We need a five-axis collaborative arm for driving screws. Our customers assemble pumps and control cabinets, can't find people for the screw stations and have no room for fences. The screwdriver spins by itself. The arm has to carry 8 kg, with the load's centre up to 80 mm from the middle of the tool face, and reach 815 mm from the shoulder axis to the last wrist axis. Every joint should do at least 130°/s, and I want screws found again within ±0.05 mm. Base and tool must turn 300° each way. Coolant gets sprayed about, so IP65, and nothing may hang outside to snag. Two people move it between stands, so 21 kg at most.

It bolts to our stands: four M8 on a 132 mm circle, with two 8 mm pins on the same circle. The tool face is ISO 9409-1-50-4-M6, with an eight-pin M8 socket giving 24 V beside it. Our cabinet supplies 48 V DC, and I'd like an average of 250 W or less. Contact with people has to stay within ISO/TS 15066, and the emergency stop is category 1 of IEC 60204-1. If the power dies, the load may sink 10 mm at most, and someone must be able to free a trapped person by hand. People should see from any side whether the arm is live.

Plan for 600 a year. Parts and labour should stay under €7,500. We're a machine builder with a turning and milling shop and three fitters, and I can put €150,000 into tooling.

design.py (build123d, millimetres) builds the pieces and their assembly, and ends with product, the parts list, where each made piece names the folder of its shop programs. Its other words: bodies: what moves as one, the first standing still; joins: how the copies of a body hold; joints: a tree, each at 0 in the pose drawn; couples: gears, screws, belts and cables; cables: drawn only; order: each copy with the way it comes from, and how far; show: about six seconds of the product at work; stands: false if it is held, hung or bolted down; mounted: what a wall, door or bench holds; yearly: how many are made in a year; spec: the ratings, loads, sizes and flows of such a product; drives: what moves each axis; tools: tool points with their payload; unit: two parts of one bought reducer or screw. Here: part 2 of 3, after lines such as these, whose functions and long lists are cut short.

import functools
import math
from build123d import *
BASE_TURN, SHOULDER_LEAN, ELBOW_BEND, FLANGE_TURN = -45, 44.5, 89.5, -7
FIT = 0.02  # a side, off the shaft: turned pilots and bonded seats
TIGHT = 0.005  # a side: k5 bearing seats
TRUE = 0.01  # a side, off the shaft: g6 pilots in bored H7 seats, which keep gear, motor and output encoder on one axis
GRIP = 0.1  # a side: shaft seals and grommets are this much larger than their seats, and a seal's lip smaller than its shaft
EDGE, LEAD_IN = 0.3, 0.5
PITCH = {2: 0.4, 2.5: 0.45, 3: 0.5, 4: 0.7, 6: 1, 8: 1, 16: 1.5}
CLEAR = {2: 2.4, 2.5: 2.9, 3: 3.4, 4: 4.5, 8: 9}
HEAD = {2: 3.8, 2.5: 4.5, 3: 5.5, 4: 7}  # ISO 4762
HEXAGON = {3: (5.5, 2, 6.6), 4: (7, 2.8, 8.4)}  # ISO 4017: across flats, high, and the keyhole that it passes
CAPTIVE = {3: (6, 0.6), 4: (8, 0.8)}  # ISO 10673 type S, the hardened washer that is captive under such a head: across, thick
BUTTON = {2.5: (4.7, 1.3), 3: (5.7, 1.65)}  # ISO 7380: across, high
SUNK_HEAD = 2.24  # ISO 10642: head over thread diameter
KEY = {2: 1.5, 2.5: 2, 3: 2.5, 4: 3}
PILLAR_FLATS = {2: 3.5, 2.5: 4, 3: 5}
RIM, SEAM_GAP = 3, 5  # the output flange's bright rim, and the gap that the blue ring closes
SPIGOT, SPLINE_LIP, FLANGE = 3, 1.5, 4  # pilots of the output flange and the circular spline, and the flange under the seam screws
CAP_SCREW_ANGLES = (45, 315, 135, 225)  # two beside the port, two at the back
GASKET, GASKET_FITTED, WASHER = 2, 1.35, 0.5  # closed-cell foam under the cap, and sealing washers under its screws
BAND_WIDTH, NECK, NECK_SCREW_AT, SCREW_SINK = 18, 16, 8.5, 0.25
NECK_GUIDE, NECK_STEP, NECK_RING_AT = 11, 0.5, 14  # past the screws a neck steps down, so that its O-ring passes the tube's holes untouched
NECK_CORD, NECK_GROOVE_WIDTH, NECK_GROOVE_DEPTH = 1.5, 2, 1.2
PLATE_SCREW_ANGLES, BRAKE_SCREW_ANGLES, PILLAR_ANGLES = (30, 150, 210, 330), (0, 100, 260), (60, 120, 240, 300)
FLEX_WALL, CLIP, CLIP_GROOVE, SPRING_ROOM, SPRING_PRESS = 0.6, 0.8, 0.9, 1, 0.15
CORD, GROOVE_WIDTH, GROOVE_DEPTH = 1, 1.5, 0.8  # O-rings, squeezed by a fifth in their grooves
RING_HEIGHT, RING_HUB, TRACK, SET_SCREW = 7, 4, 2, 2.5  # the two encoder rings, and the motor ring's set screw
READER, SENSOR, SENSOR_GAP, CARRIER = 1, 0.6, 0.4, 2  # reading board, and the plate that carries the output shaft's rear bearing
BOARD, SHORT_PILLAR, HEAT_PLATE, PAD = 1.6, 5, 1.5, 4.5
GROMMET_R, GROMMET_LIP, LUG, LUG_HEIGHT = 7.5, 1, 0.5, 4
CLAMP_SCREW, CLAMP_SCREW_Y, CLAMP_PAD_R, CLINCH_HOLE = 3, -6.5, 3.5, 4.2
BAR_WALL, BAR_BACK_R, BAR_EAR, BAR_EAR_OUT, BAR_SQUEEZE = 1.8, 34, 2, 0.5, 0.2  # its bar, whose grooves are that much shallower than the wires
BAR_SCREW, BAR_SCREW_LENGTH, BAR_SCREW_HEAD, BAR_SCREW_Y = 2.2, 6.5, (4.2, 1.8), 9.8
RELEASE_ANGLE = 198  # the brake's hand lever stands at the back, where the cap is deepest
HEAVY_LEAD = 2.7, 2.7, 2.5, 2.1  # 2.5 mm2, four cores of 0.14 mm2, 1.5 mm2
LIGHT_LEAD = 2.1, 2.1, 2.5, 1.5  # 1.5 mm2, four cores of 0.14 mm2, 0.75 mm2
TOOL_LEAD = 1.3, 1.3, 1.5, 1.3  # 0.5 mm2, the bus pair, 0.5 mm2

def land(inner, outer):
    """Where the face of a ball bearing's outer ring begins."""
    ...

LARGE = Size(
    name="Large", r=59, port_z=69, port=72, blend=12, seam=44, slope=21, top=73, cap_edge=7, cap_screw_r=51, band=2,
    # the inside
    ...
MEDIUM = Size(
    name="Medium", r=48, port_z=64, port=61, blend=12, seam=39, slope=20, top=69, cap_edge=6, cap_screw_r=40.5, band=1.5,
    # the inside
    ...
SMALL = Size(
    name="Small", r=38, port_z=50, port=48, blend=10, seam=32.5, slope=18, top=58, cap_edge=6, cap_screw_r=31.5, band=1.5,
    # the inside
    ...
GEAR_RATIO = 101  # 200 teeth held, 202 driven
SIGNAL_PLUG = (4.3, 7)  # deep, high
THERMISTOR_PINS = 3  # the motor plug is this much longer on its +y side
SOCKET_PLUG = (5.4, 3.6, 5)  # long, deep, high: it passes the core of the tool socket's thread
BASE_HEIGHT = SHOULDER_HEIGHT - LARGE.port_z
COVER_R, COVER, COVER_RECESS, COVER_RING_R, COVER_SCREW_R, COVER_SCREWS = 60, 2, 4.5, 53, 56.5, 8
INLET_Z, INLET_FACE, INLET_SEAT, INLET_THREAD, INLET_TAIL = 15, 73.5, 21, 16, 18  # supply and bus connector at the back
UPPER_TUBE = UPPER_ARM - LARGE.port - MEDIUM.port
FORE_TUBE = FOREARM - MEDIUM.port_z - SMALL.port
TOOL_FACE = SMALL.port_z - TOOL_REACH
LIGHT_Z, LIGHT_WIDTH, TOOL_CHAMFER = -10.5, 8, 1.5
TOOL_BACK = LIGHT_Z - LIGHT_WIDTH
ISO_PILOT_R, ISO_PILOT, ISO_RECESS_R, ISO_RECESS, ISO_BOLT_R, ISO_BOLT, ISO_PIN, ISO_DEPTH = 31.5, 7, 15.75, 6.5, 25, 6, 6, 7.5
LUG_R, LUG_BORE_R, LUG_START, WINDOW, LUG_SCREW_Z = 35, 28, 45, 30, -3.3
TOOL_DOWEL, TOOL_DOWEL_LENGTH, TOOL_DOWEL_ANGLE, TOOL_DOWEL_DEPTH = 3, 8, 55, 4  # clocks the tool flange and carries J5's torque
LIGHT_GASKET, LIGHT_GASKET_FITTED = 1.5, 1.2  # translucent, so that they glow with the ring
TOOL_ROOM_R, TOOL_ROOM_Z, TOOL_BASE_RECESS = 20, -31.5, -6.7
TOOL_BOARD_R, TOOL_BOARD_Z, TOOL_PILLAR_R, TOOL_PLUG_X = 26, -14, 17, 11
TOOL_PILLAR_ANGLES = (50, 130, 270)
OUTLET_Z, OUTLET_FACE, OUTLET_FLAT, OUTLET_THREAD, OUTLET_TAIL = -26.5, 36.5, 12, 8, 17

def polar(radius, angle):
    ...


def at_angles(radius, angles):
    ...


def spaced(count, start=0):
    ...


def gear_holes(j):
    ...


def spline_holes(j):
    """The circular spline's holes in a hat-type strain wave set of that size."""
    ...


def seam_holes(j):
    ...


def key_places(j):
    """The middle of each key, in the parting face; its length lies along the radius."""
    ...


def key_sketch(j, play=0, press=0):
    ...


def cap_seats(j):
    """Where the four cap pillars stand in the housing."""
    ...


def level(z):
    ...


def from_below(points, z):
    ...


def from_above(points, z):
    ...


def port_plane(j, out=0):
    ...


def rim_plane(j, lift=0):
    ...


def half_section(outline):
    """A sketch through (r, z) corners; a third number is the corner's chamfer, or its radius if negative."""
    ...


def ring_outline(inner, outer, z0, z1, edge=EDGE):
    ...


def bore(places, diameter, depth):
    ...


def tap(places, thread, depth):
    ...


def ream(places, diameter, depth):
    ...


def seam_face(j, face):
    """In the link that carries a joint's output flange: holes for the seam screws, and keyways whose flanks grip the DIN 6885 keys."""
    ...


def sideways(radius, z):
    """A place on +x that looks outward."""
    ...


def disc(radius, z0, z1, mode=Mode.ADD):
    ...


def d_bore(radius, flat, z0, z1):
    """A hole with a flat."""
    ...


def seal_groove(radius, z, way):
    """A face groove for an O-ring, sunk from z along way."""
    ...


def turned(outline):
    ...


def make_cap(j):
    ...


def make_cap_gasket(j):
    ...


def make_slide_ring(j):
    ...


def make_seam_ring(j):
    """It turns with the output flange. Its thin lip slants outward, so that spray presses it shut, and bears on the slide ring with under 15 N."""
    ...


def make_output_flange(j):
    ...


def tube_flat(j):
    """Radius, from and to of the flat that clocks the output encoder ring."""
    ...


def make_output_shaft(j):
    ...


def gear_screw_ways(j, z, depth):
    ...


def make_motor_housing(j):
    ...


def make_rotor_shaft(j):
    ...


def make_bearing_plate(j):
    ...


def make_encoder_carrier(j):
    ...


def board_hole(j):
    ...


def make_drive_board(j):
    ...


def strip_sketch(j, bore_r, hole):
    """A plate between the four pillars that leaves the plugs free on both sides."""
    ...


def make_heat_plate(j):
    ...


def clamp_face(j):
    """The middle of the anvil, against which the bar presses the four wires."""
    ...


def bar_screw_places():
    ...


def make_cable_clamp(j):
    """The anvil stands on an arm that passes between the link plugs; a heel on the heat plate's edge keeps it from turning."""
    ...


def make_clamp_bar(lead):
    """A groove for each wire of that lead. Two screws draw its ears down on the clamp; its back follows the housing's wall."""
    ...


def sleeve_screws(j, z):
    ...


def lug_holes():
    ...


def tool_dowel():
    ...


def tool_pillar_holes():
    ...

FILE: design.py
TOOL_BASE_FRONT = LIGHT_Z - 1.5
TOOL_BASE_WALL = TOOL_BASE_RECESS - TOOL_BASE_FRONT
LUG_SCREW, LUG_THREAD, LUG_COUNTERBORE = 14, 8, 6


def tool_base_outline():
    return [
        (GROMMET_R, TOOL_BASE_FRONT, LEAD_IN), (LUG_BORE_R - FIT, TOOL_BASE_FRONT, LEAD_IN), (LUG_BORE_R - FIT, LIGHT_Z), (SMALL.r, LIGHT_Z, EDGE),
        (SMALL.r, 0, EDGE), (SMALL.pilot_r, 0, LEAD_IN), (SMALL.pilot_r, TOOL_BASE_RECESS), (GROMMET_R, TOOL_BASE_RECESS, LEAD_IN)]


def make_tool_base():
    with BuildPart() as base:
        revolve(half_section(tool_base_outline()), Axis.Z)
        seam_face(SMALL, Pos())
        ream(from_below(tool_dowel(), LIGHT_Z), TOOL_DOWEL, TOOL_DOWEL_DEPTH)
        bore(from_above(lug_holes(), 0), CLEAR[3], -LIGHT_Z)
        bore(from_above(lug_holes(), 0), LUG_COUNTERBORE, -LUG_SCREW_Z)
        bore(from_above(tool_pillar_holes(), TOOL_BASE_RECESS), 2, TOOL_BASE_WALL)
    return base.part


def light_ring_outline():
    front, back = TOOL_BACK + LIGHT_GASKET_FITTED, LIGHT_Z - LIGHT_GASKET_FITTED
    return [(LUG_R + 0.1, front), (SMALL.r, front), (SMALL.r, back, EDGE), (LUG_R + 0.1, back, EDGE)]


def make_light_ring():
    return turned(light_ring_outline())


def make_light_gasket():
    with BuildPart() as gasket:
        disc(SMALL.r - 0.1, 0, LIGHT_GASKET)
        disc(LUG_R + 0.1, 0, LIGHT_GASKET, Mode.SUBTRACT)
    return gasket.part


def tool_flange_outline():
    shoulder = TOOL_FACE + ISO_PILOT
    return [
        (0, TOOL_FACE + ISO_RECESS), (ISO_RECESS_R, TOOL_FACE + ISO_RECESS), (ISO_RECESS_R, TOOL_FACE, LEAD_IN), (ISO_PILOT_R - 0.01, TOOL_FACE, LEAD_IN),
        (ISO_PILOT_R - 0.01, shoulder), (SMALL.r, shoulder, TOOL_CHAMFER), (SMALL.r, TOOL_BACK, EDGE), (LUG_R, TOOL_BACK), (LUG_R, LIGHT_Z, LEAD_IN),
        (LUG_BORE_R, LIGHT_Z, EDGE), (LUG_BORE_R, TOOL_BACK), (TOOL_ROOM_R, TOOL_BACK, EDGE), (TOOL_ROOM_R, TOOL_ROOM_Z), (0, TOOL_ROOM_Z)]


OUTLET = Pos(-OUTLET_FACE, 0, OUTLET_Z) * Rot(0, -90, 0)


def make_tool_flange():
    with BuildPart() as flange:
        revolve(half_section(tool_flange_outline()), Axis.Z)
        with BuildSketch(level(TOOL_BACK)):  # windows between four lugs let the light out
            for angle in (LUG_START + 45, LUG_START + 135):
                Rectangle(2 * SMALL.r, WINDOW, rotation=angle)
        extrude(amount=LIGHT_WIDTH, mode=Mode.SUBTRACT)
        tap(from_above(lug_holes(), LIGHT_Z), 3, LUG_THREAD)
        ream(from_above(tool_dowel(), LIGHT_Z), TOOL_DOWEL, TOOL_DOWEL_DEPTH + 0.5)
        tap(from_below(at_angles(ISO_BOLT_R, spaced(4, 45)), TOOL_FACE), ISO_BOLT, ISO_DEPTH)
        ream(from_below([(-ISO_BOLT_R, 0)], TOOL_FACE), ISO_PIN, ISO_RECESS)
        with Locations(OUTLET):
            Box(OUTLET_FLAT, SMALL.r, 4, align=(Align.CENTER, Align.CENTER, Align.MIN), mode=Mode.SUBTRACT)
        bore([OUTLET], OUTLET_THREAD, OUTLET_FACE - TOOL_ROOM_R + 2)
    return flange.part


def make_tool_board():
    with BuildPart() as board:
        disc(TOOL_BOARD_R, 0, BOARD)
        disc(SMALL.board_bore_r, 0, BOARD, Mode.SUBTRACT)
        bore(from_above([(x, -y) for x, y in tool_pillar_holes()], BOARD), board_hole(SMALL), BOARD)
    return board.part


# ================================================================ bought pieces
def o_ring_radii(j):
    """On both faces of the circular spline, and on both faces of the flexspline's brim."""
    return [(size + CORD) / 2 for size in j.o_rings]


def make_circular_spline(j):
    """Its spigot sits in the collar of the roller bearing's inner ring, and its rim in the output flange's lip."""
    inner, outer, spigot, shoulder = j.teeth_r + 0.05, j.spline_r - TRUE, j.spline_pilot_r - TRUE / 2, j.spline_top - SPLINE_LIP - 0.2
    with BuildPart() as spline:
        revolve(half_section([
            (inner, j.hub, EDGE), (outer, j.hub, EDGE), (outer, shoulder), (spigot, shoulder), (spigot, j.spline_top, EDGE), (inner, j.spline_top, EDGE)]), Axis.Z)
        seal_groove(o_ring_radii(j)[0], j.hub, 1)
        seal_groove(o_ring_radii(j)[0], j.spline_top, -1)
        bore(from_above(spline_holes(j), j.spline_top), CLEAR[j.bolt], j.spline_h)
    return spline.part


def make_flexspline(j):
    web, inner = j.roller_top + 0.3, j.teeth_r - FLEX_WALL
    with BuildPart() as flexspline:
        revolve(half_section([
            (inner, j.hub + 1.5), (j.teeth_r, j.hub + 1.5), (j.teeth_r, web), (j.race_r + 0.4, web), (j.race_r + 0.4, j.roller_top),
            (j.gear_r - TRUE, j.roller_top), (j.gear_r - TRUE, j.brim_top, EDGE), (j.race_r + 0.4, j.brim_top), (j.race_r + 0.4, web + FLEX_WALL),
            (inner, web + FLEX_WALL)]), Axis.Z)
        seal_groove(o_ring_radii(j)[1], j.brim_top, -1)
        gear_screw_ways(j, j.brim_top, j.brim)
    return flexspline.part


def make_wave_generator(j):  # the cam is an ellipse and bends the flexspline into mesh; both are drawn round and without teeth
    outer = j.teeth_r - FLEX_WALL - 0.05
    race, ball = outer - 1.2, j.teeth_r / 8
    with BuildPart() as cam:
        revolve(half_section([
            (0, j.cam_z), (race - ball, j.cam_z), (race - ball, j.cam_z + 1), (race, j.cam_z + 1), (race, j.cam_z), (outer, j.cam_z, EDGE), (outer, j.cam_top, EDGE),
            (race, j.cam_top), (race, j.cam_top - 1), (race - ball, j.cam_top - 1), (race - ball, j.cam_top), (0, j.cam_top)]), Axis.Z)
        d_bore(j.cam_r, j.cam_flat_r, j.cam_z, j.cam_top)
    return cam.part


def raceway(radius, z0, z1, depth):
    """The vee in which a bearing's two rings meet, from z0 up to z1."""
    middle = (z0 + z1) / 2
    return [(radius, z0), (radius, middle - depth), (radius + depth, middle), (radius, middle + depth), (radius, z1)]


def spline_thread(j):
    return j.spline_screw - SPIGOT - j.spline_top + 1


def make_roller_inner(j):
    with BuildPart() as ring:
        inner, collar, race = j.teeth_r + 0.8, j.spline_top - SPLINE_LIP, raceway(j.race_r - 0.05, j.spline_top, j.roller_top - 0.4, 2)[1:]
        revolve(half_section([
            (inner, j.spline_top), (j.spline_pilot_r, j.spline_top), (j.spline_pilot_r, collar, EDGE), (j.race_r - 0.05, collar), *race, (inner, j.roller_top - 0.4, EDGE)]), Axis.Z)
        bore(from_below(spline_holes(j), j.spline_top), j.bolt, spline_thread(j))
    return ring.part


def make_roller_outer(j):
    with BuildPart() as ring:
        race = raceway(j.race_r, j.spline_top, j.roller_top - 0.4, 2)[:-1]
        revolve(half_section([*race, (j.race_r, j.roller_top), (j.gear_r - TRUE, j.roller_top, LEAD_IN), (j.gear_r - TRUE, j.spline_top, EDGE)][::-1]), Axis.Z)
        seal_groove(o_ring_radii(j)[1], j.roller_top, -1)
        gear_screw_ways(j, j.roller_top, j.roller_h)
    return ring.part


def make_bearing_inner(inner, outer, width):
    split_r = inner + (outer - inner) * 0.36
    return turned([(inner, 0, EDGE), *raceway(split_r, 0, width, 0.8), (inner, width, EDGE)])


def make_bearing_outer(inner, outer, width):
    split_r, face = inner + (outer - inner) * 0.36 + 0.05, land(inner, outer)
    return turned([(face, 0.3), (face, 0), (outer, 0, EDGE), (outer, width, EDGE), (face, width), (face, width - 0.3), *raceway(split_r, 0.3, width - 0.3, 0.8)[::-1]])


def make_wave_spring(j):
    """Preloads the front bearing; it is drawn a little into the web that it stands on."""
    inner, outer, strip, rise = j.land_r - 0.2, j.bearing[0] - 0.3, j.spring_strip, SPRING_ROOM + SPRING_PRESS
    wave = [(x * outer, (rise - strip) * high) for x, high in ((-1.05, 0), (-0.85, 0), (-0.6, 1), (-0.45, 1), (-0.1, 0), (0.1, 0), (0.45, 1), (0.6, 1), (0.85, 0), (1.05, 0))]
    with BuildPart() as spring:
        with BuildSketch(Plane.XZ):
            Polygon(*wave, *[(x, z + strip) for x, z in wave[::-1]], align=None)
        extrude(amount=outer + 1, both=True)
        disc(outer, -1, 2, Mode.INTERSECT)
        disc(inner, -1, 2, Mode.SUBTRACT)
    return spring.part


def make_lip_seal(shaft_r, seal):
    outer, width = seal
    lip = shaft_r + (outer - shaft_r) * 0.3
    return turned([(shaft_r + 0.5, width), (shaft_r - GRIP, width / 3), (lip, 0.3), (lip, width - 1), (outer - 1, width - 1), (outer - 1, 0), (outer + GRIP, 0, EDGE), (outer + GRIP, width, EDGE)])


def make_o_ring(radius, cord=CORD):  # like the gaskets and shaft seals it is drawn unsqueezed, inside the faces that press it
    with BuildPart() as ring:
        Torus(radius, cord / 2)
    return ring.part


def make_circlip(shaft_r, depth):
    with BuildPart() as clip:
        disc(shaft_r + 3 * depth, 0, CLIP)
        disc(shaft_r - depth, 0, CLIP, Mode.SUBTRACT)
        with Locations((shaft_r, 0)):
            Box(8, 3, 4, mode=Mode.SUBTRACT)
    return clip.part


def make_stator(j):
    outer, inner, coil = j.stator_r - FIT, j.magnet_r + 0.5, j.stator_r - 2.5
    return turned([
        (inner + 1.5, j.stator_z, 1), (coil, j.stator_z, 1), (coil, j.core_z), (outer, j.core_z, EDGE), (outer, j.core_top), (coil, j.core_top), (coil, j.stator_top, 0.5),
        (inner + 1.5, j.stator_top, 1), (inner + 1.5, j.core_top), (inner, j.core_top), (inner, j.core_z), (inner + 1.5, j.core_z)])


def make_magnet_rotor(j):
    with BuildPart() as rotor:
        revolve(half_section(ring_outline(j.magnet_seat_r, j.magnet_r, j.core_z, j.core_top)), Axis.Z)
        with BuildSketch(level(j.core_z)):  # gaps between sixteen magnets
            with PolarLocations(j.magnet_r, 16):
                Rectangle(3, 1)
        extrude(amount=j.core_top - j.core_z, mode=Mode.SUBTRACT)
    return rotor.part


def make_brake(j):  # the release lever is drawn in one with the body
    """Coil body, armature and end plate; springs close it on the disc when its supply is off. With the cap off, a finger on the lever opens it for as long as it presses."""
    slot, room_r = j.brake_top - 1.5, j.brake_screw_r - j.screw + 0.5
    with BuildPart() as brake:
        revolve(half_section([
            (j.land_r, j.plate_top), (j.brake_r, j.plate_top, EDGE), (j.brake_r, j.brake_top, EDGE), (j.seat_r + 3, j.brake_top), (j.seat_r + 3, slot),
            (room_r, slot), (room_r, slot - 2.2), (j.seat_r + 3, slot - 2.2), (j.seat_r + 3, slot - 4.5), (j.land_r, slot - 4.5)]), Axis.Z)
        bore(from_above(at_angles(j.brake_screw_r, BRAKE_SCREW_ANGLES), j.brake_top), CLEAR[j.screw], j.brake_h)
        root, tip, foot, top = j.brake_r - 1, j.motor_r - 1, slot - 4, j.brake_top + 4
        with BuildSketch(Plane.XZ.rotated((0, 0, RELEASE_ANGLE))):
            Polygon((root, foot), (tip, foot), (tip, top), (tip - 1.5, top), (tip - 1.5, foot + 1.5), (root, foot + 1.5), align=None)
        extrude(amount=2.5, both=True)
    return brake.part


def make_brake_disc(j):
    slot = j.brake_top - 1.5
    with BuildPart() as rotor:
        disc(j.brake_screw_r - j.screw, slot - 2.1, slot - 0.1)
        disc(j.seat_r + 2.5, slot - 4, slot + 1)
        d_bore(j.seat_r, j.flat_r, slot - 4, slot + 1)
    return rotor.part


# The motor's encoder ring is set to the sensors with a feeler gauge, and its set screw bears on the steel shaft's flat
def ring_radii(j):
    """Outside of the output ring, inside and outside of the motor ring's track."""
    output, motor = j.tracks
    return output + 2.3, motor - 2, motor + 2


def make_motor_encoder_ring(j):
    _, inner, outer = ring_radii(j)
    hub, dish, floor = inner - 1, j.ring_z + 2.5, j.ring_top - TRACK - 0.5
    with BuildPart() as ring:
        revolve(half_section([(0, j.ring_z), (hub, j.ring_z, EDGE), (hub, dish), (outer, dish, EDGE), (outer, j.ring_top), (inner, j.ring_top), (inner, floor), (0, floor)]), Axis.Z)
        d_bore(j.seat_r, j.flat_r, j.ring_z, floor)
        bore([sideways(outer, j.ring_screw_z)], SET_SCREW, outer - j.flat_r)
    return ring.part


def make_output_encoder_ring(j):
    """Its hub rests on the output shaft's end, is clocked by the flat and bonded with a compound that a puller undoes. It is the journal of that shaft's rear bearing."""
    outer, hub, foot = ring_radii(j)[0], j.shaft_bearing[0] - TIGHT, j.ring_top - TRACK
    with BuildPart() as ring:
        revolve(half_section([
            (j.cable_r, foot), (outer, foot, 0.2), (outer, j.ring_top), (hub, j.ring_top), (hub, j.shaft_top, EDGE), (j.cable_r, j.shaft_top, LEAD_IN)]), Axis.Z)
        d_bore(j.tube_r, tube_flat(j)[0], foot, j.tube_top)
    return ring.part


def reader_plug(j):
    """Where the flat cable leaves the socket under the reading board."""
    return -j.side_plug[0] - 2.5, -j.side_plug[1], j.reader_z - 1.2


def make_reading_board(j):
    x, y, _ = reader_plug(j)
    with BuildPart() as board:
        extrude(strip_sketch(j, j.shaft_bearing[0] + 0.5, j.screw + 0.1).moved(Pos(0, 0, j.reader_z)), READER)
        with Locations((x, y, j.reader_z)):
            Box(1 - x - j.strip, 8, READER, align=(Align.MIN, Align.CENTER, Align.MIN))
            Box(5, 8, 2.4, align=(Align.MIN, Align.CENTER, Align.MAX))
        with Locations(*[(0, side * track, j.reader_z) for track in j.tracks for side in (1, -1)]):  # two opposed sensors over each track cancel its run-out
            Box(5, 3, SENSOR, align=(Align.CENTER, Align.CENTER, Align.MAX))
        with Locations((0, ring_radii(j)[2] + 3, j.reader_z)):  # the motor ring's field powers this turn counter, which counts with the supply off
            Box(12, 4, 3, align=(Align.CENTER, Align.CENTER, Align.MAX))
    return board.part


def pad_box(j):
    """Centre, length and width of the thermal pad over the six transistors."""
    return (0, j.board_r * 0.63), j.strip * 1.25, j.board_r * 0.36


def make_thermal_pad(j):  # the transistors press 0.5 mm into it; it is drawn flat
    centre, length, width = pad_box(j)
    with BuildPart() as pad:
        with Locations((*centre, j.heat_plate_z)):
            Box(length, width, PAD, align=(Align.CENTER, Align.CENTER, Align.MAX))
    return pad.part


def link_length(j):
    return j.link_pitch + 5.5


def make_plug(length, deep, high):  # header and plug are two parts; drawn as one
    """A keyed header with its plug in it; the pins run along y."""
    with BuildPart() as plug:
        Box(deep, length, high * 0.6, align=(Align.CENTER, Align.CENTER, Align.MIN))
        chamfer(plug.edges().filter_by(Axis.Z).group_by(Axis.Y)[-1], 1)
        Box(deep - 1, length - 1.6, high, align=(Align.CENTER, Align.CENTER, Align.MIN))
        with Locations((0, 0, high * 0.75)):
            Box(deep, length / 3, 1, align=(Align.CENTER, Align.CENTER, Align.MIN))
    return plug.part


def make_lug(thread):
    """A ring terminal whose barrel stands upright on +x."""
    with BuildPart() as lug:
        disc(thread, 0, LUG)
        Box(2 * thread, 2.4, LUG, align=(Align.MIN, Align.CENTER, Align.MIN))
        disc(thread / 2 + 0.1, 0, LUG, Mode.SUBTRACT)
        with Locations((2 * thread, 0)):
            Cylinder(1.6, LUG_HEIGHT, align=(Align.CENTER, Align.CENTER, Align.MIN))
    return lug.part


def make_dowel(diameter, length):
    return turned([(0, 0), (diameter / 2, 0, 0.1 * diameter), (diameter / 2, length, 0.1 * diameter), (0, length)])


def make_seam_key(j):
    with BuildPart() as key:
        extrude(key_sketch(j), j.seam_key[0] / 2, both=True)
    return key.part


def make_clinch_nut():
    with BuildPart() as nut:
        disc(6.3 / 2, 0, 1.5)
        disc(CLINCH_HOLE / 2, -0.9, 0)
        disc(CLAMP_SCREW / 2, -0.9, 1.5, Mode.SUBTRACT)
    return nut.part


def make_panel_socket(thread, collar, front, tail):
    """A round connector that screws into a wall; z = 0 is the wall's face."""
    with BuildPart() as socket:
        disc(thread / 2, -0.7 * thread, 0)
        disc(thread / 2 - 1.2, -tail, 0)
        with BuildSketch():
            RegularPolygon(collar / 2, 6)
        extrude(amount=2)
        disc(thread / 2, 2, front)
        disc(thread / 2 - 1, front / 2, front, Mode.SUBTRACT)
        with Locations((0, 0, front / 2)):
            with PolarLocations(thread / 4, 8):
                Cylinder(thread / 26, front / 3, align=(Align.CENTER, Align.CENTER, Align.MIN))
    return socket.part


def screw_with(head, thread, length, key, key_depth):
    with BuildPart() as screw:
        revolve(half_section([(0, -length), (thread / 2, -length, 0.12 * thread), *head]), Axis.Z)
        with BuildSketch(level(head[-1][1])):
            RegularPolygon(key / 2, 6, major_radius=False)
        extrude(amount=-key_depth, mode=Mode.SUBTRACT)
    return screw.part


@functools.cache
def make_cap_head(thread, length):
    r = HEAD[thread] / 2
    return screw_with([(thread / 2, 0), (r, 0), (r, thread, 0.1 * thread), (0, thread)], thread, length, KEY[thread], 0.55 * thread)


@functools.cache
def make_button_head(thread, length):
    r, high = BUTTON[thread][0] / 2, BUTTON[thread][1]
    return screw_with([(thread / 2, 0), (r, 0), (r, 0.15 * high), (0.8 * r, 0.65 * high), (0.45 * r, high), (0, high)], thread, length, KEY[thread] - 0.5, 0.6 * high)


@functools.cache
def make_sunk_head(thread, length):
    r = SUNK_HEAD * thread / 2
    return screw_with([(thread / 2, thread / 2 - r), (r, 0), (0, 0)], thread, length, KEY[thread] - 0.5, 0.4 * thread)


def make_seam_screw(thread, length):  # the captive washer is drawn in one with the screw
    """z = 0 is the washer's underside."""
    (flats, high, _), (across, thick) = HEXAGON[thread], CAPTIVE[thread]
    with BuildPart() as screw:
        with BuildSketch(level(thick)):
            RegularPolygon(flats / 2, 6, major_radius=False)
        extrude(amount=high)
        revolve(half_section([(0, thick), (flats / 2, thick), (flats, thick + high / 2), (flats / 2, thick + high), (0, thick + high)]), Axis.Z, mode=Mode.INTERSECT)
        revolve(half_section([(0, thick - length), (thread / 2, thick - length, 0.12 * thread), (thread / 2, 0), (across / 2, 0), (across / 2, thick), (0, thick)]), Axis.Z)
    return screw.part


def make_tapping_screw(thread, length):
    r, high = BAR_SCREW_HEAD[0] / 2, BAR_SCREW_HEAD[1]
    with BuildPart() as screw:
        revolve(half_section([
            (0, -length), (0.2, -length), (thread / 2, 0.8 * thread - length), (thread / 2, 0), (r, 0), (r, 0.55 * high), (0.65 * r, high), (0, high)]), Axis.Z)
        with BuildSketch(level(high)):  # cross recess
            Rectangle(r, 0.5)
            Rectangle(0.5, r)
        extrude(amount=-high / 2, mode=Mode.SUBTRACT)
    return screw.part


def make_set_screw(thread, length):
    return screw_with([(thread / 2, 0), (0, 0)], thread, length, thread / 2, 0.6 * thread)


def pillar_threads(thread, length):
    """Length of a pillar's stud and depth of its tapped end."""
    return (5, 4) if length <= SHORT_PILLAR else (2 * thread, 7)


@functools.cache
def make_pillar(thread, length, stud, depth):
    with BuildPart() as pillar:
        with BuildSketch():
            RegularPolygon(PILLAR_FLATS[thread] / 2, 6, major_radius=False)
        extrude(amount=length)
        disc(thread / 2, -stud, 0)
        disc(thread / 2, length - depth, length, Mode.SUBTRACT)
    return pillar.part


def lane(lead, k):
    """The four wires of a lead lie in a row."""
    return (2 if lead is TOOL_LEAD else 3) * (k - 1.5)


def make_grommet(wall, lead):
    """It is slit, and goes round the wires once their plugs have passed its hole. Its ways grip them, so that their twist doesn't reach the plugs."""
    neck, lip = GROMMET_R + GRIP, GROMMET_R + GROMMET_LIP
    with BuildPart() as grommet:
        revolve(half_section([
            (0, -GROMMET_LIP), (lip, -GROMMET_LIP, LEAD_IN), (lip, 0), (neck, 0), (neck, wall), (lip, wall), (lip, wall + GROMMET_LIP, LEAD_IN), (0, wall + GROMMET_LIP)]), Axis.Z)
        for k, wire in enumerate(lead):
            bore([Pos(0, lane(lead, k), wall + GROMMET_LIP)], wire, wall + 2 * GROMMET_LIP)
    return grommet.part


def make_spacer(thread, length):
    with BuildPart() as spacer:
        disc(thread, 0, length)
        disc(thread / 2 + 0.1, 0, length, Mode.SUBTRACT)
    return spacer.part


# ================================================================ where the joints stand
def port_of(j):
    return port_plane(j).location


OUTPUT_1 = Pos(0, 0, BASE_HEIGHT)
CASE_1 = OUTPUT_1 * Rot(0, 0, BASE_TURN)
OUTPUT_2 = CASE_1 * port_of(LARGE)
CASE_2 = OUTPUT_2 * Rot(0, 0, SHOULDER_LEAN)
UPPER_START = CASE_2 * port_of(LARGE)
UPPER_END = UPPER_START * Pos(0, 0, UPPER_TUBE) * Rot(180, 0, 0)
CASE_3 = UPPER_END * port_of(MEDIUM).inverse()
OUTPUT_3 = CASE_3 * Rot(0, 0, -ELBOW_BEND)
CASE_4 = OUTPUT_4 = OUTPUT_3 * port_of(MEDIUM).inverse()
FORE_START = OUTPUT_4 * Rot(180, 0, 0)
FORE_END = FORE_START * Pos(0, 0, FORE_TUBE) * Rot(0, 180, 0)
CASE_5 = FORE_END * port_of(SMALL).inverse()
OUTPUT_5 = CASE_5 * Rot(0, 0, FLANGE_TURN)
TOOL_BOARD = OUTPUT_5 * Pos(0, 0, TOOL_BOARD_Z) * Rot(180, 0, 0)
TOOL_LUG = TOOL_BOARD * Rot(0, 0, -TOOL_PILLAR_ANGLES[-1]) * Pos(TOOL_PILLAR_R, 0, BOARD) * Rot(0, 0, 180)


class Joint:
    """An axis: its size, the frames and bodies of its case and its output, which of that size it is, and the lead through its port."""

    def __init__(self, name, size, index, housing, case, link, case_body, output_body, angle, speed, port_lead):
        self.name, self.size, self.index, self.housing, self.link, self.angle, self.speed = name, size, index, housing, link, angle, speed
        self.port_lead = port_lead
        back = case * Rot(0, 0, 180)  # the motor ring's set screw looks to the back, where the housing's rim is low
        self.frame = {"case": case, "output": link, "rotor": back}
        self.body = {"case": case_body, "output": output_body, "rotor": f"{name} rotor"}
        self.back = way(case, -1, 0, 0)
        self.up = way(case, 0, 0, 1)
        self.down = way(case, 0, 0, -1)

    def copies(self, *pieces):
        """The names of this joint's copies of those pieces."""
        counts = [(piece, len(joint_pieces(self.size)[piece][2])) for piece in pieces]
        return [f"{self.size.name} {piece}-{self.index * count + k + 1}" for piece, count in counts for k in range(count)]


def point(frame, x=0, y=0, z=0):
    return [round(v, 4) for v in (frame * Pos(x, y, z)).position]


def way(frame, x, y, z):
    return [round(v, 6) for v in (frame * Pos(x, y, z)).position - frame.position]


JOINTS = J1, J2, J3, J4, J5 = (
    Joint("J1", LARGE, 0, "Base housing-1", CASE_1, OUTPUT_1, "shoulder", "base", BASE_TURN, 150, HEAVY_LEAD),
    Joint("J2", LARGE, 1, "Shoulder housing-1", CASE_2, OUTPUT_2, "upper arm", "shoulder", SHOULDER_LEAN, 150, HEAVY_LEAD),
    Joint("J3", MEDIUM, 0, "Elbow housing-1", CASE_3, OUTPUT_3, "upper arm", "elbow", -ELBOW_BEND, 180, HEAVY_LEAD),
    Joint("J4", MEDIUM, 1, "Roll housing-1", CASE_4, OUTPUT_4, "elbow", "forearm", 0, 230, LIGHT_LEAD),
    Joint("J5", SMALL, 0, "Wrist housing-1", CASE_5, OUTPUT_5, "forearm", "tool", FLANGE_TURN, 230, LIGHT_LEAD))
CLAMP_BARS = {HEAVY_LEAD: "Heavy clamp bar", LIGHT_LEAD: "Light clamp bar"}

WHITE, BLUE, SATIN, BRIGHT = "#e4e5e7", "#16257a", "aluminium", "chrome"


def made(material, finish, **more):
    return {"material": material, "finish": finish, **more}


def bought(name, finish, material, grams, **more):
    return {"bought": name, "finish": finish, "material": material, "grams": grams, **more}


def threaded(male, thread, start, end):
    return {"male": male, "d": thread, "pitch": PITCH[thread], "from": start, "to": end}


def o_ring(radius, cord=CORD):
    return lambda: make_o_ring(radius, cord), {"bought": f"ORING {2 * radius - cord:g}x{cord}"}


def circlip(shaft_r, depth):
    return lambda: make_circlip(shaft_r, depth), bought(f"light retaining ring for a {2 * shaft_r:g} mm shaft", "blackened steel", "spring steel", round(shaft_r / 10, 1), flexible=True)


def grommet(wall, lead):
    return lambda: make_grommet(wall, lead), bought(f"split grommet for a {2 * GROMMET_R:g} mm hole, four wires to {max(lead)} mm", "black rubber", "rubber EPDM", round(0.2 * (wall + 2), 1))


def lug(thread):
    return lambda: make_lug(thread), bought(f"angled ring terminal M{thread}", "tin", "copper", round(0.15 * thread, 1))


def dowel(diameter, length):
    return lambda: make_dowel(diameter, length), {"bought": f"ISO2338 {diameter}x{length}"}


# Every screw and pillar has a thread-locking patch, which also seals its thread; their standard names leave it out
def cap_head(thread, length):
    return lambda: make_cap_head(thread, length), {"bought": f"ISO4762 M{thread}x{length}"}


def strong_cap_head(thread, length):
    """For the gear's two flanges, which carry the joint's torque by friction."""
    return lambda: make_cap_head(thread, length), {"bought": f"ISO4762 M{thread}x{length}-12.9"}


def button_head(thread, length):
    return lambda: make_button_head(thread, length), {"bought": f"ISO7380 M{thread}x{length}", "finish": "stainless steel"}


def seam_screw(thread, length):
    across, thick = CAPTIVE[thread]
    name = f"hexagon screw with captive washer ISO 10644 M{thread}x{length}, class 10.9, washer {across} x {thick} hardened to 300 HV"
    return lambda: make_seam_screw(thread, length), bought(name, "zinc steel", "steel", round(0.13 * thread ** 2, 1), threads=[threaded(True, thread, [0, 0, 0], [0, 0, thick - length])])


def set_screw(length):
    return lambda: make_set_screw(SET_SCREW, length), {"bought": f"ISO4026 M{SET_SCREW}x{length}"}


def pillar(thread, length, through=0):
    """through: a plate under it, for which its stud is longer."""
    stud, depth = pillar_threads(thread, length)
    stud += through
    threads = [threaded(True, thread, [0, 0, 0], [0, 0, -stud]), threaded(False, thread, [0, 0, length], [0, 0, length - depth])]
    grams = round(0.004 * PILLAR_FLATS[thread] ** 2 * (length + 1), 1)
    return lambda: make_pillar(thread, length, stud, depth), bought(f"hexagon pillar M{thread}x{length}, male and female, stud {stud:g}", "nickel", "brass", grams, threads=threads)


def plug(name, length, deep, high, finish):
    return lambda: make_plug(length, deep, high), bought(f"keyed header with plug, {name}", finish, "PA6", round(length * deep * high / 700, 1))


def lug_place(j, side):
    """Under the heat plate's screw on the port's side, toward +y or -y."""
    return Rot(0, 0, side * PILLAR_ANGLES[0]) * Pos(j.pillar_r, 0, j.heat_plate_top) * Rot(0, 0, 180)

@functools.cache
def joint_pieces(j):
    """Each piece of a joint: what carries it, its shape, its places in the joint's frame."""
    table, here, g = {}, [Pos()], j.grams

    def row(name, carrier, places, shape, what):
        table[name] = carrier, shape, places, what

    def own(function):
        return lambda: function(j)

    def ball_bearing(name, carrier, heights, number, inner, outer, width):
        what, grams = f"sealed ball bearing {number}, {2 * inner:g} x {2 * outer:g} x {width}", 0.0055 * width * math.pi * (outer ** 2 - inner ** 2)
        places = [Pos(0, 0, z) for z in heights]
        row(f"{name} inner ring", carrier, places, lambda: make_bearing_inner(inner, outer, width), bought(what, "steel", "steel", round(0.4 * grams, 1)))
        row(f"{name} outer ring", "case", places, lambda: make_bearing_outer(inner, outer, width), bought(what, "steel", "steel", round(0.6 * grams, 1)))

    gear = f"strain wave reducer set, hat type, size {j.gear_size}, {GEAR_RATIO}:1"
    roller = f"sealed crossed roller bearing for size {j.gear_size}, {2 * j.gear_r} x {j.roller_h}, with centring collar"
    motor = f"frameless motor {2 * j.stator_r} mm, 48 V, {j.nm_per_amp} N m/A, {j.motor_nm[0]} N m rated, {j.motor_nm[1]} N m peak, with thermistor"
    brake = f"power-off spring brake 48 V 6 W, {j.brake_nm} N m, closes in 30 ms on a Zener clamp, with hand release lever"
    roller_threads = [threaded(False, j.bolt, [x, y, j.spline_top], [x, y, j.spline_top + spline_thread(j)]) for x, y in spline_holes(j)]
    pillars, seats = at_angles(j.pillar_r, PILLAR_ANGLES), [Pos(x, y, z) * Rot(0, 0, angle + 30) for (x, y, z), angle in zip(cap_seats(j), CAP_SCREW_ANGLES)]
    (spline_ring, brim_ring), sunk, notches = o_ring_radii(j), GROOVE_DEPTH / 2, at_angles(j.cap_screw_r, CAP_SCREW_ANGLES)
    ring_thread = [threaded(False, SET_SCREW, [ring_radii(j)[2], 0, j.ring_screw_z], [j.flat_r, 0, j.ring_screw_z])]
    key_width, key_length = j.seam_key

    row("cap", "case", here, own(make_cap), made("PC-ABS", f"{WHITE} plastic"))
    row("cap gasket", "case", [rim_plane(j).location * Pos(0, 0, (GASKET_FITTED - GASKET) / 2)], own(make_cap_gasket), made("foam", f"{WHITE} plastic"))
    row("cap washer", "case", from_above(notches, j.notch_z), lambda: make_spacer(j.cap_screw, WASHER),
        bought(f"sealing washer {j.cap_screw + 0.2} x {2 * j.cap_screw:g} x {WASHER}", "white plastic", "PA6", 0.01))
    row("cap screw", "case", from_above(notches, j.notch_z + WASHER), *button_head(j.cap_screw, 8))
    row("front cap pillar", "case", seats[:2], *pillar(j.cap_screw, j.cap_pillars[0]))
    row("back cap pillar", "case", seats[2:], *pillar(j.cap_screw, j.cap_pillars[1]))
    row("seam ring", "output", here, own(make_seam_ring), made("rubber NBR", f"{BLUE} plastic"))
    row("slide ring", "case", here, own(make_slide_ring), made("aluminium 6061-T6", SATIN))
    row("slide O-ring", "case", [Pos(0, 0, j.slide_ring_z)], *o_ring(j.slide_seat_r - CORD / 2))
    row("seam screw", "output", from_above(seam_holes(j), FLANGE), *seam_screw(j.bolt, j.seam_screw))
    row("seam key", "output", key_places(j), own(make_seam_key),
        bought(f"parallel key DIN 6885 A {key_width} x {key_width} x {key_length}", "steel", "steel", round(0.007 * key_width ** 2 * key_length, 1)))
    row("face O-ring", "output", [Pos(0, 0, sunk)], *o_ring(j.face_ring_r))
    row("output flange", "output", here, own(make_output_flange), made("aluminium 7075-T6", SATIN))
    row("output shaft", "output", here, own(make_output_shaft), made("aluminium 6061-T6", SATIN))
    row("nose seal", "output", [Pos(0, 0, j.hub) * Rot(180, 0, 0)], lambda: make_lip_seal(j.nose_r, j.nose_seal),
        bought(f"shaft seal NBR {2 * j.nose_r:g} x {2 * j.nose_seal[0]:g} x {j.nose_seal[1]}", "black rubber", "rubber NBR", 2))
    row("spline screw", "output", from_below(spline_holes(j), -SPIGOT), *strong_cap_head(j.bolt, j.spline_screw))
    row("spline O-ring", "output", [Pos(0, 0, j.hub + sunk), Pos(0, 0, j.spline_top - sunk)], *o_ring(spline_ring))
    row("circular spline", "output", here, own(make_circular_spline), bought(gear, "steel", "steel", g["spline"]))
    row("roller inner ring", "output", here, own(make_roller_inner), bought(roller, "steel", "steel", g["inner"], threads=roller_threads))
    row("roller outer ring", "case", here, own(make_roller_outer), bought(roller, "steel", "steel", g["outer"]))
    row("flexspline", "case", here, own(make_flexspline), bought(gear, "blackened steel", "steel", g["flex"]))
    row("brim O-ring", "case", [Pos(0, 0, j.roller_top - sunk), Pos(0, 0, j.brim_top - sunk)], *o_ring(brim_ring))
    row("gear screw", "case", from_below(gear_holes(j), j.spline_top), *strong_cap_head(j.bolt, j.gear_screw))
    row("wave generator", "rotor", here, own(make_wave_generator), bought(gear, "steel", "steel", g["cam"]))
    row("circlip", "rotor", [Pos(0, 0, j.cam_z - CLIP)], *circlip(j.cam_r, j.clip_depth))
    row("bearing circlip", "rotor", [Pos(0, 0, j.plate_top)], *circlip(j.journal_r, j.clip_depth))
    row("rotor shaft", "rotor", here, own(make_rotor_shaft), made("alloy steel 42CrMo4", "steel"))
    row("magnet rotor", "rotor", here, own(make_magnet_rotor), bought(motor, "nickel", "steel", g["magnet"]))
    row("stator", "case", here, own(make_stator), bought(motor, "copper", "steel", g["stator"]))
    row("motor housing", "case", here, own(make_motor_housing), made("aluminium 6061-T6", SATIN))
    row("motor seal", "case", [Pos(0, 0, j.motor_seal_z)], lambda: make_lip_seal(j.track_r, j.motor_seal),
        bought(f"shaft seal NBR {2 * j.journal_r} x {2 * j.motor_seal[0]} x {j.motor_seal[1]}", "black rubber", "rubber NBR", 3))
    ball_bearing("bearing", "rotor", (j.front_bearing_z, j.rear_bearing_z), j.bearing_name, j.journal_r, *j.bearing)
    row("wave spring", "case", [Pos(0, 0, j.spring_z - SPRING_PRESS)], own(make_wave_spring),
        bought(f"wave spring washer for a {2 * j.bearing[0]:g} mm bore, {j.spring_strip} thick, {j.spring_free} high when free", "blackened steel", "spring steel", g["spring"], flexible=True))
    row("bearing plate", "case", here, own(make_bearing_plate), made("aluminium 6061-T6", SATIN))
    row("plate screw", "case", from_above(at_angles(j.pillar_r, PLATE_SCREW_ANGLES), j.plate_top), *cap_head(j.screw, j.plate_screw))
    row("brake", "case", here, own(make_brake), bought(brake, "blackened steel", "steel", g["brake"]))
    row("brake disc", "rotor", here, own(make_brake_disc), bought(brake, "#6b5a45 plastic", "steel", g["disc"]))
    row("brake screw", "case", from_above(at_angles(j.brake_screw_r, BRAKE_SCREW_ANGLES), j.brake_top), *cap_head(j.screw, j.brake_screw))
    row("motor encoder ring", "rotor", here, own(make_motor_encoder_ring),
        bought("magnetic encoder ring on a set-screw hub, 17 bits", "dark grey plastic", "aluminium", round(j.tracks[1] * 0.8), threads=ring_thread))
    row("ring set screw", "rotor", [sideways(j.flat_r + 5, j.ring_screw_z)], *set_screw(5))
    row("output encoder ring", "output", here, own(make_output_encoder_ring),
        bought("magnetic encoder ring on a shouldered hub with D bore, 19 bits absolute", "dark grey plastic", "aluminium", round(j.tracks[0] * 0.6)))
    row("long pillar", "case", from_above(pillars, j.plate_top), *pillar(j.screw, round(j.reader_z - j.plate_top)))
    row("reading board", "case", here, own(make_reading_board),
        bought("two-track encoder reading board 3.3 V, SPI, with self-powered turn counter and memory for the joint's zero", "green plastic", "FR4", round(j.board_r / 5)))
    row("encoder carrier", "case", here, own(make_encoder_carrier), made("aluminium 6061-T6", SATIN))
    ball_bearing("shaft bearing", "output", [j.shaft_bearing_z], j.shaft_bearing_name, *j.shaft_bearing)
    row("board pillar", "case", from_above(pillars, j.carrier_z + CARRIER), *pillar(j.screw, SHORT_PILLAR, CARRIER + READER))
    row("short pillar", "case", from_above(pillars, j.board_top), *pillar(j.screw, SHORT_PILLAR))
    row("drive board", "case", [Pos(0, 0, j.board_z)], own(make_drive_board), made("FR4", "green plastic"))
    # The lead through the bore plugs in on +y, the lead through the port on -y; J5 passes only the tool's supply and the bus on
    sides, rating = (-1,) if j is SMALL else (1, -1), f"48 V {j.plug_amps} A, {1.5 * j.plug_amps:g} A peak"
    link, control = ([Pos(j.plug_x, side * y, j.board_top) * Rot(0, 0, 90 - 90 * side) for side in sides] for y in (j.plug_y, j.control_y))
    row("link plug", "case", link, *plug(f"two ways, {rating}", link_length(j), *j.plug, "yellow plastic"))
    row("control plug", "case", control, *plug("four ways, 2 A", 6, *SIGNAL_PLUG, "white plastic"))
    if j is SMALL:
        row("onward plug", "case", [Pos(j.plug_x, j.plug_y, j.board_top)], *plug("six ways, 2 A", 8, *SIGNAL_PLUG, "white plastic"))
    row("motor plug", "case", [Pos(-j.plug_x, THERMISTOR_PINS / 2, j.board_top)],
        *plug(f"three phases and thermistor, {rating}", 2 * j.phase_pitch + 5 + THERMISTOR_PINS, *j.plug, "yellow plastic"))
    row("brake plug", "case", [Pos(-j.side_plug[0], j.side_plug[1], j.board_top)], *plug("two ways, 2 A", 6, *SIGNAL_PLUG, "white plastic"))
    row("encoder plug", "case", [Pos(-j.side_plug[0], -j.side_plug[1], j.board_top)], *plug("six ways, 2 A", 8, *SIGNAL_PLUG, "white plastic"))
    row("thermal pad", "case", here, own(make_thermal_pad), bought(f"thermal gap pad {PAD} mm, 3 W/mK", "#7fa3c8 plastic", "silicone", 4))
    row("heat plate", "case", [Pos(0, 0, j.heat_plate_z)], own(make_heat_plate), made("aluminium 5052-H32", SATIN))
    row("grommet", "case", [Pos(0, 0, j.heat_plate_z)], *grommet(HEAT_PLATE, j.bore_lead))
    row("earth lug", "case", [lug_place(j, side) for side in (1, -1)], *lug(j.screw))
    row("heat plate screw", "case", [Pos(x, y, j.heat_plate_top + LUG * (x > 0)) for x, y in pillars], *cap_head(j.screw, 5))
    row("clamp nut", "case", from_below([j.clamp_screw], j.heat_plate_z), make_clinch_nut, {"bought": f"CLINCH M{CLAMP_SCREW}"})
    row("cable clamp", "case", here, own(make_cable_clamp), made("PA12", "black plastic"))
    row("clamp screw", "case", from_above([j.clamp_screw], j.clamp_top), *cap_head(CLAMP_SCREW, 6))
    row("bar screw", "case", [clamp_face(j) * place for place in bar_screw_places()], lambda: make_tapping_screw(BAR_SCREW, BAR_SCREW_LENGTH),
        {"bought": f"TAPPING {BAR_SCREW}x{BAR_SCREW_LENGTH}"})
    return table


def fitted(j, piece):
    """All copies of that piece in the joints of that size."""
    carrier, shape, places, _ = joint_pieces(j)[piece]
    solid = shape()
    return [joint.frame[carrier] * place * solid for joint in JOINTS if joint.size is j for place in places]


def clamp_bars(lead):
    bar = make_clamp_bar(lead)
    return [joint.frame["case"] * clamp_face(joint.size) * bar for joint in JOINTS if joint.port_lead is lead]


def clamp_bar(joint):
    """The name of that joint's bar."""
    return f"{CLAMP_BARS[joint.port_lead]}-{[other for other in JOINTS if other.port_lead is joint.port_lead].index(joint) + 1}"


# The three tube ends: size, the port's frame, and the body
TUBE_ENDS = (LARGE, UPPER_START, "upper arm"), (MEDIUM, UPPER_END, "upper arm"), (SMALL, FORE_END, "forearm")


def neck_o_ring(j):
    return o_ring(j.neck_seal_r - NECK_CORD / 2, NECK_CORD)


def neck_ring(j, frame):
    return frame * Pos(0, 0, NECK_RING_AT) * neck_o_ring(j)[0]()


def tube_screws(j, frame):
    return [frame * place * make_sunk_head(j.bolt, j.neck_screw) for place in sleeve_screws(j, NECK_SCREW_AT)]


# ================================================================ wiring
def cable(d, colour, *corners):
    """A wire through (body, frame, x, y, z) corners, each bent to a little over three diameters."""
    spots = [Vector(point(*corner[1:])) for corner in corners]
    legs = [(b - a).normalized() for a, b in zip(spots, spots[1:])]
    through = [(corners[0][0], spots[0], legs[0])]
    for corner, spot, before, after in zip(corners[1:], spots[1:], legs, legs[1:]):
        lead = 3.05 * d * math.tan(math.radians(before.get_angle(after)) / 2)
        through += [(corner[0], spot - before * lead, before), (corner[0], spot + after * lead, after)] if lead > 0.5 else [(corner[0], spot, after)]
    through.append((corners[-1][0], spots[-1], legs[-1]))
    return {"d": d, "finish": f"{colour} plastic", "through": [[body, [round(v, 2) for v in spot], [round(v, 4) for v in leg]] for body, spot, leg in through]}


def on_case(joint, *spots):
    return [(joint.body["case"], joint.frame["case"], *spot) for spot in spots]


def wire_end(j, k, side):
    """Where a lead's wire leaves its plug or lug, on the bore's side (1) or the port's (-1)."""
    if k == 3:
        return point(lug_place(j, side), 2 * j.screw, 0, LUG_HEIGHT)
    if j is SMALL and side > 0:
        return j.plug_x, j.plug_y + 2 * (k - 1), j.board_top + SIGNAL_PLUG[1]
    if k == 2:
        return j.plug_x, side * j.control_y, j.board_top + SIGNAL_PLUG[1]
    return j.plug_x, side * (j.plug_y + j.link_pitch * (k - 0.5)), j.board_top + j.plug[1]


def down_the_bore(joint, k, across):
    """From the drive board through grommet and output shaft; the wires twist in its length. across: their row at the output flange."""
    j, (x, y, top) = joint.size, wire_end(joint.size, k, 1)
    row, over = lane(j.bore_lead, k), max(top, j.heat_plate_top + GROMMET_LIP) + 3.1 * j.bore_lead[k]
    out = [(joint.body["output"], joint.link, *polar(row, across), 0)]
    return on_case(joint, (x, y, top), (x, y, over), (0, row, over), (0, row, j.ring_top - 10)) + out


def to_the_port(joint, k):
    """From the drive board through the cable clamp, down between the board's edge and the housing's wall, to the middle of the port."""
    j, (x, y, top), wire = joint.size, wire_end(joint.size, k, -1), joint.port_lead[k]
    row, over, wall = -lane(joint.port_lead, k), max(top, j.clamp_top - 1) + 3.1 * wire, j.clamp_x + (wire - BAR_SQUEEZE) / 2
    return on_case(joint, (x, y, top), (x, y, over), (wall, row, over), (wall, row, j.port_z), (j.port - 12 + 8 * (j is SMALL), row, j.port_z))


def harness():
    """48 V, 0 V, the control cable and earth, from the base's connector from board to board to the tool."""
    # Each lead comes crimped and tested, and goes into finished joints. Its plugs and its lug pass one by one: through a bore, drive board and heat plate,
    # or from a port up between the drive board's edge and the wall. Grommet and clamp are split, and are closed round it afterwards.
    # In each bore the wires lie in a braided sleeve, with slack for a turn each way; they are drawn bare and straight
    wires, fixed, face = [], Pos(), TOOL_BOARD_Z - BOARD
    turn = face - SIGNAL_PLUG[1] - 4.8
    for k, colour in enumerate(("red", "black", "grey", "green")):
        inlet = [("base", fixed, lane(HEAVY_LEAD, k), y, INLET_Z) for y in (INLET_FACE - INLET_TAIL, 0)]
        x, y, top = point(OUTPUT_5.inverse() * TOOL_LUG, 4, 0, LUG_HEIGHT) if k == 3 else (TOOL_PLUG_X, 2 - 2 * k, face - SIGNAL_PLUG[1])
        tool = [("tool", OUTPUT_5, *spot) for spot in ((0, -lane(TOOL_LEAD, k), turn), (x, y, turn), (x, y, top))]
        wires += [
            cable(HEAVY_LEAD[k], colour, *inlet, *down_the_bore(J1, k, 0)[::-1]),
            cable(HEAVY_LEAD[k], colour, *to_the_port(J1, k), *down_the_bore(J2, k, 90)[::-1]),
            cable(HEAVY_LEAD[k], colour, *to_the_port(J2, k), *to_the_port(J3, k)[::-1]),
            cable(LIGHT_LEAD[k], colour, *down_the_bore(J3, k, 90), *to_the_port(J4, k)[::-1]),
            cable(LIGHT_LEAD[k], colour, *down_the_bore(J4, k, 270), *to_the_port(J5, k)[::-1]),
            cable(TOOL_LEAD[k], colour, *down_the_bore(J5, k, 270), *tool)]
    # The socket's pigtail is long enough to be plugged in with the tool flange held open, and then lies in a loop
    loop = [(*spot, TOOL_ROOM_Z + 1.5) for spot in at_angles(TOOL_ROOM_R - 2.5, (100, 40, -20, -80, -130))]
    pigtail = [(OUTLET_TAIL - OUTLET_FACE, 0, OUTLET_Z), (-15.5, 0, OUTLET_Z), *loop, (-TOOL_PLUG_X, 0, TOOL_ROOM_Z + 1.5), (-TOOL_PLUG_X, 0, face - SOCKET_PLUG[2])]
    return wires + [cable(1.2, "grey", *[("tool", OUTPUT_5, *spot) for spot in pigtail])]


def joint_leads(joint):
    """Three motor phases, the thermistor's pair, both brake leads and the encoder's flat cable, up the back of the joint."""
    j, (side_x, side_y) = joint.size, joint.size.side_plug
    high, low, coil = j.board_top + j.plug[1], j.board_top + SIGNAL_PLUG[1], 2.5 - j.stator_r

    def up_the_wall(d, y, z, plug_x, top):
        back, over = -math.sqrt(j.wire_r ** 2 - y ** 2), top + 3.1 * d
        return (back, y, z), (back, y, over), (-plug_x, y, over), (-plug_x, y, top)

    def from_the_stator(d, colour, y):
        """Up through the bearing plate's notch, inside the cartridge's own circle."""
        notch, z = coil - 3.1 * j.wire, j.stator_top - 1.5
        return cable(d, colour, *on_case(joint, (coil, y, z), (notch, y, z), (notch, y, j.plate_top + 3), *up_the_wall(d, y, j.reader_z, j.plug_x, high)))

    def from_the_side(colour, x, y, z):
        return cable(1, colour, *on_case(joint, (x, y, z), *up_the_wall(1, y, z, side_x, low)))

    phases = [from_the_stator(j.wire, colour, j.phase_pitch * (k - 1)) for k, colour in enumerate(("yellow", "brown", "blue"))]
    brake = [from_the_side(colour, -math.sqrt(j.brake_r ** 2 - y ** 2), y, j.plate_top + 6) for y, colour in ((side_y - 1, "red"), (side_y + 1, "black"))]
    return [*phases, from_the_stator(0.8, "white", j.lead_notch / 2 - 0.7), *brake, from_the_side("grey", *reader_plug(j))]


# ================================================================ order of assembly
def put(copies, side=None, travel=170, **more):
    return {"put": copies, **({"from": side, "travel": travel} if side else {}), **more}


def headers(joint):
    return joint.copies(*[piece for piece in joint_pieces(joint.size) if piece.endswith("plug")])


def joint_steps(joint):
    """Builds a joint on the bench: motor cartridge, gear and output from the front, then encoders and boards from the back."""
    # The motor seal goes on back first, over a sleeve. The wave generator is bonded to the dry shaft before the gear is greased, so that it has no play on its flat.
    # The output slides on over two guide studs in the spline's holes while the rotor is turned, so that the nose seal's greased lip meets its cone squarely.
    # Gear screws and spline screws are tightened crosswise on dry faces: M4 to 4.5 N m, M3 to 2 N m.
    name, c, up, down = joint.name, joint.copies, joint.up, joint.down
    inner, outer, spline_rings, brim_rings = c("bearing inner ring"), c("bearing outer ring"), c("spline O-ring"), c("brim O-ring")
    return [
        {"group": f"{name} rotor", "steps": [put(c("rotor shaft")), put(c("magnet rotor"), up)]},
        {"group": f"{name} motor", "steps": [
            put(c("motor housing")), put(c("wave spring"), up), put([inner[0], outer[0]], up), put(c("stator"), up), put([f"@{name} rotor"], up), put(c("motor seal"), down),
            put(c("bearing plate"), up), put(c("plate screw"), up), put([inner[1], outer[1]], up), put(c("bearing circlip"), up),
            put(c("brake", "brake disc"), up), put(c("brake screw"), up)]},
        {"group": f"{name} output", "steps": [put(c("output flange")), put(c("output shaft"), down), put(c("nose seal"), up), put(c("face O-ring"), down)]},
        {"group": f"{name} board", "steps": [put(c("drive board")), put(headers(joint), up, 30)]},
        {"group": f"{name} carrier", "steps": [put(c("encoder carrier")), put(c("shaft bearing inner ring", "shaft bearing outer ring"), down, 30)]},
        {"group": f"{name} heat plate", "steps": [put(c("heat plate")), put(c("clamp nut"), down, 30), put(c("grommet"), up, 30), put(c("thermal pad"), down, 30)]},
        {"group": f"{name} slide ring", "steps": [put(c("slide ring")), put(c("slide O-ring"), in_place="opened")]},
        {"group": name, "steps": [
            put([joint.housing]), put([f"@{name} motor"], down), put(brim_rings[1:], down), put(c("flexspline"), down), put(c("wave generator"), down), put(c("circlip"), down),
            put(brim_rings[:1], down), put(c("roller inner ring", "roller outer ring"), down), put(c("gear screw"), down),
            put(spline_rings[1:], down), put(c("circular spline"), down), put(spline_rings[:1], down),
            put([f"@{name} slide ring"], down), put([f"@{name} output"], down), put(c("spline screw"), down),
            put(c("motor encoder ring"), up), put(c("output encoder ring"), up), put(c("long pillar"), up), put(c("reading board"), up),
            put(c("ring set screw"), joint.back, 70), put([f"@{name} carrier"], up), put(c("board pillar"), up),
            put([f"@{name} board"], up), put(c("short pillar"), up), put([f"@{name} heat plate"], up), put(c("earth lug"), up), put(c("heat plate screw"), up),
            put(c("front cap pillar", "back cap pillar"), up)]}]


def ready_for(joint):
    """The seam screws go into the link before the joint does."""
    return put(joint.copies("seam screw"), joint.up, 30)


def twist_on(group, joint, side):
    """The keyholes pass over the seam screws, and a twist lines the keyways up. side: 1 if the joint is brought."""
    # Each key slides in through the seam's gap, and a cranked lever presses it down until half of it is in the link: it works in shear, both ways.
    # A flat spanner reaches every screw through that gap, with the joint braked: M4 to 3.6 N m, M3 to 1.6 N m, under 230 MPa on the flange. Then the seam ring is stretched over it.
    # Bedded in and a fifth under their torque, sixteen screws hold 325 N m (M4) or 150 N m (M3) by friction; the brakes give 252 and 121 N m, which the keys alone would bear at 165 MPa.
    # To part a seam, the screws are backed off three turns and the joint is lifted off the keys, which stay in the link.
    j = joint.size
    turn, lift = {"at": point(joint.link), "axis": joint.up, "angle": -side * j.twist}, RIM + j.seam_key[0] / 2 + 0.2
    keys = [put([key], path=[way(joint.link, 0, 0, lift), way(joint.link * place, 25, 0, 0)]) for key, place in zip(joint.copies("seam key"), key_places(j))]
    return put([f"@{group}"], joint.up if side > 0 else joint.down, 40, turn=turn), *keys, put(joint.copies("seam ring"), in_place="opened")


def neck_ring_step(j):
    return put([f"{j.name} neck O-ring-1"], in_place="opened")


def tube_end_steps(j, frame, brought, side):
    screws = [put([f"{j.name} tube screw-{k + 1}"], way(frame * place, 0, 0, 1), 25) for k, place in enumerate(sleeve_screws(j, NECK_SCREW_AT))]
    return [put([brought], side, 60), *screws, put([f"{j.name} band-1"], in_place="opened")]


def clamp_steps(joint):
    """On the finished arm the port's lead is drawn up clear of the rim, the clamp is closed round it, and both are lowered onto the heat plate."""
    c, front, group = joint.copies, way(joint.frame["case"], 1, 0, 0), f"{joint.name} clamp"
    return [{"group": group, "steps": [put(c("cable clamp")), put([clamp_bar(joint)], front, 20), put(c("bar screw"), front, 20)]},
            put([f"@{group}"], joint.up, 50), put(c("clamp screw"), joint.up, 50)]


def names(piece, count):
    return [f"{piece}-{k + 1}" for k in range(count)]


def arm_steps():
    front, back, below, outward, gaskets = J5.down, J5.up, [0, 0, -1], way(UPPER_START, 0, 0, 1), names("Light gasket", 2)
    return [
        *[step for joint in JOINTS for step in joint_steps(joint)],
        {"group": "tool board", "steps": [put(["Tool board-1"]), put(["Tool plug-1", "Socket plug-1"], front, 30)]},
        {"group": "tool flange", "steps": [put(["Tool flange-1"]), put(["Tool socket-1"], way(OUTPUT_5, -1, 0, 0), 40)]},
        {"group": "tool", "steps": [
            put(["Tool base-1"]), put(["Tool dowel-1"], front, 20), put(["Tool grommet-1"], back, 20), put(names("Tool spacer", 3), front, 30), put(["@tool board"], front, 40),
            put(["Tool earth lug-1"], front, 40), put(names("Tool board screw", 3), front, 40), put(gaskets[:1], front, 40), put(["Light ring-1"], front, 40), put(gaskets[1:], front, 40),
            put(["@tool flange"], front, 60), put(names("Tool screw", 4), back, 40), ready_for(J5)]},
        {"group": "J4 with screws", "steps": [put(["@J4"]), ready_for(J3)]},
        {"group": "forearm", "steps": [put(["Forearm-1"]), ready_for(J4)]},
        *[{"group": f"{joint.name} with O-ring", "steps": [put([f"@{joint.name}"]), neck_ring_step(joint.size)]} for joint in (J2, J3, J5)],
        put(["Base-1"]), put(["Base socket-1"], [0, 1, 0], 40), ready_for(J1), *twist_on("J1", J1, 1), ready_for(J2), *twist_on("J2 with O-ring", J2, 1),
        *tube_end_steps(LARGE, UPPER_START, "Upper tube-1", outward), *tube_end_steps(MEDIUM, UPPER_END, "@J3 with O-ring", outward),
        *twist_on("J4 with screws", J3, -1), *twist_on("forearm", J4, -1),
        *tube_end_steps(SMALL, FORE_END, "@J5 with O-ring", J4.down), *twist_on("tool", J5, -1), *[step for joint in JOINTS for step in clamp_steps(joint)],
        *[put(joint.copies(piece), joint.up, 70) for joint in JOINTS for piece in ("cap gasket", "cap", "cap washer", "cap screw")],
        put(["Cover O-ring-1"], below, 30), put(["Base cover-1"], below, 30), put(names("Cover screw", COVER_SCREWS), below, 30)]


def joint_joins(joint, link):
    c = joint.copies
    shaft, board = c("rotor shaft")[0], c("drive board")[0]
    return [
        [*c("stator", "motor housing"), "glue"], [*c("magnet rotor"), shaft, "glue"], [*c("output shaft", "output flange"), "glue"], [*c("nose seal", "output flange"), "press"],
        [*c("motor seal", "motor housing"), "press"], [*c("grommet", "heat plate"), "press"], [*c("thermal pad", "heat plate"), "glue"],
        [*c("wave generator"), shaft, "glue"], [*c("output encoder ring", "output shaft"), "glue"], [*c("clamp nut", "heat plate"), "press"],
        [*c("slide ring"), joint.housing, "press"], *[[key, link, "press"] for key in c("seam key")],
        [*c("shaft bearing outer ring", "encoder carrier"), "press"], *[[ring, shaft, "press"] for ring in c("bearing inner ring")],
        *[[header, board, "solder"] for header in headers(joint)]]


def bodies():
    table = {
        "base": ["Base-1", "Base cover-1", "Cover O-ring-1", "Base socket-1", *names("Cover screw", COVER_SCREWS)], "shoulder": [], "upper arm": ["Upper tube-1"], "elbow": [], "forearm": ["Forearm-1"],
        "tool": ["Tool base-1", "Tool grommet-1", "Light ring-1", *names("Light gasket", 2), "Tool flange-1", "Tool board-1", "Tool socket-1", "Tool plug-1", "Socket plug-1",
                 "Tool dowel-1", "Tool earth lug-1", *names("Tool spacer", 3), *names("Tool board screw", 3), *names("Tool screw", 4)]}
    for j, _, body in TUBE_ENDS:
        table[body] += [f"{j.name} band-1", f"{j.name} neck O-ring-1", *names(f"{j.name} tube screw", j.neck_screws)]
    for joint in JOINTS:
        table[joint.body["case"]].extend([joint.housing, clamp_bar(joint)])
        for piece, (carrier, *_) in joint_pieces(joint.size).items():
            table.setdefault(joint.body[carrier], []).extend(joint.copies(piece))
    return table


def axes(joint):
    """At J1 and J2 the case turns about a standing output; further out the output turns."""
    case, output, rotor = joint.body.values()
    on, moves = (output, case) if joint.size is LARGE else (case, output)
    axis = {"type": "hinge", "at": point(joint.frame["case"], z=joint.size.spline_top), "axis": joint.up}
    return [{"name": joint.name, "on": on, "moves": moves, "range": [-360 - joint.angle, 360 - joint.angle], **axis}, {"name": rotor, "on": case, "moves": rotor, **axis}]
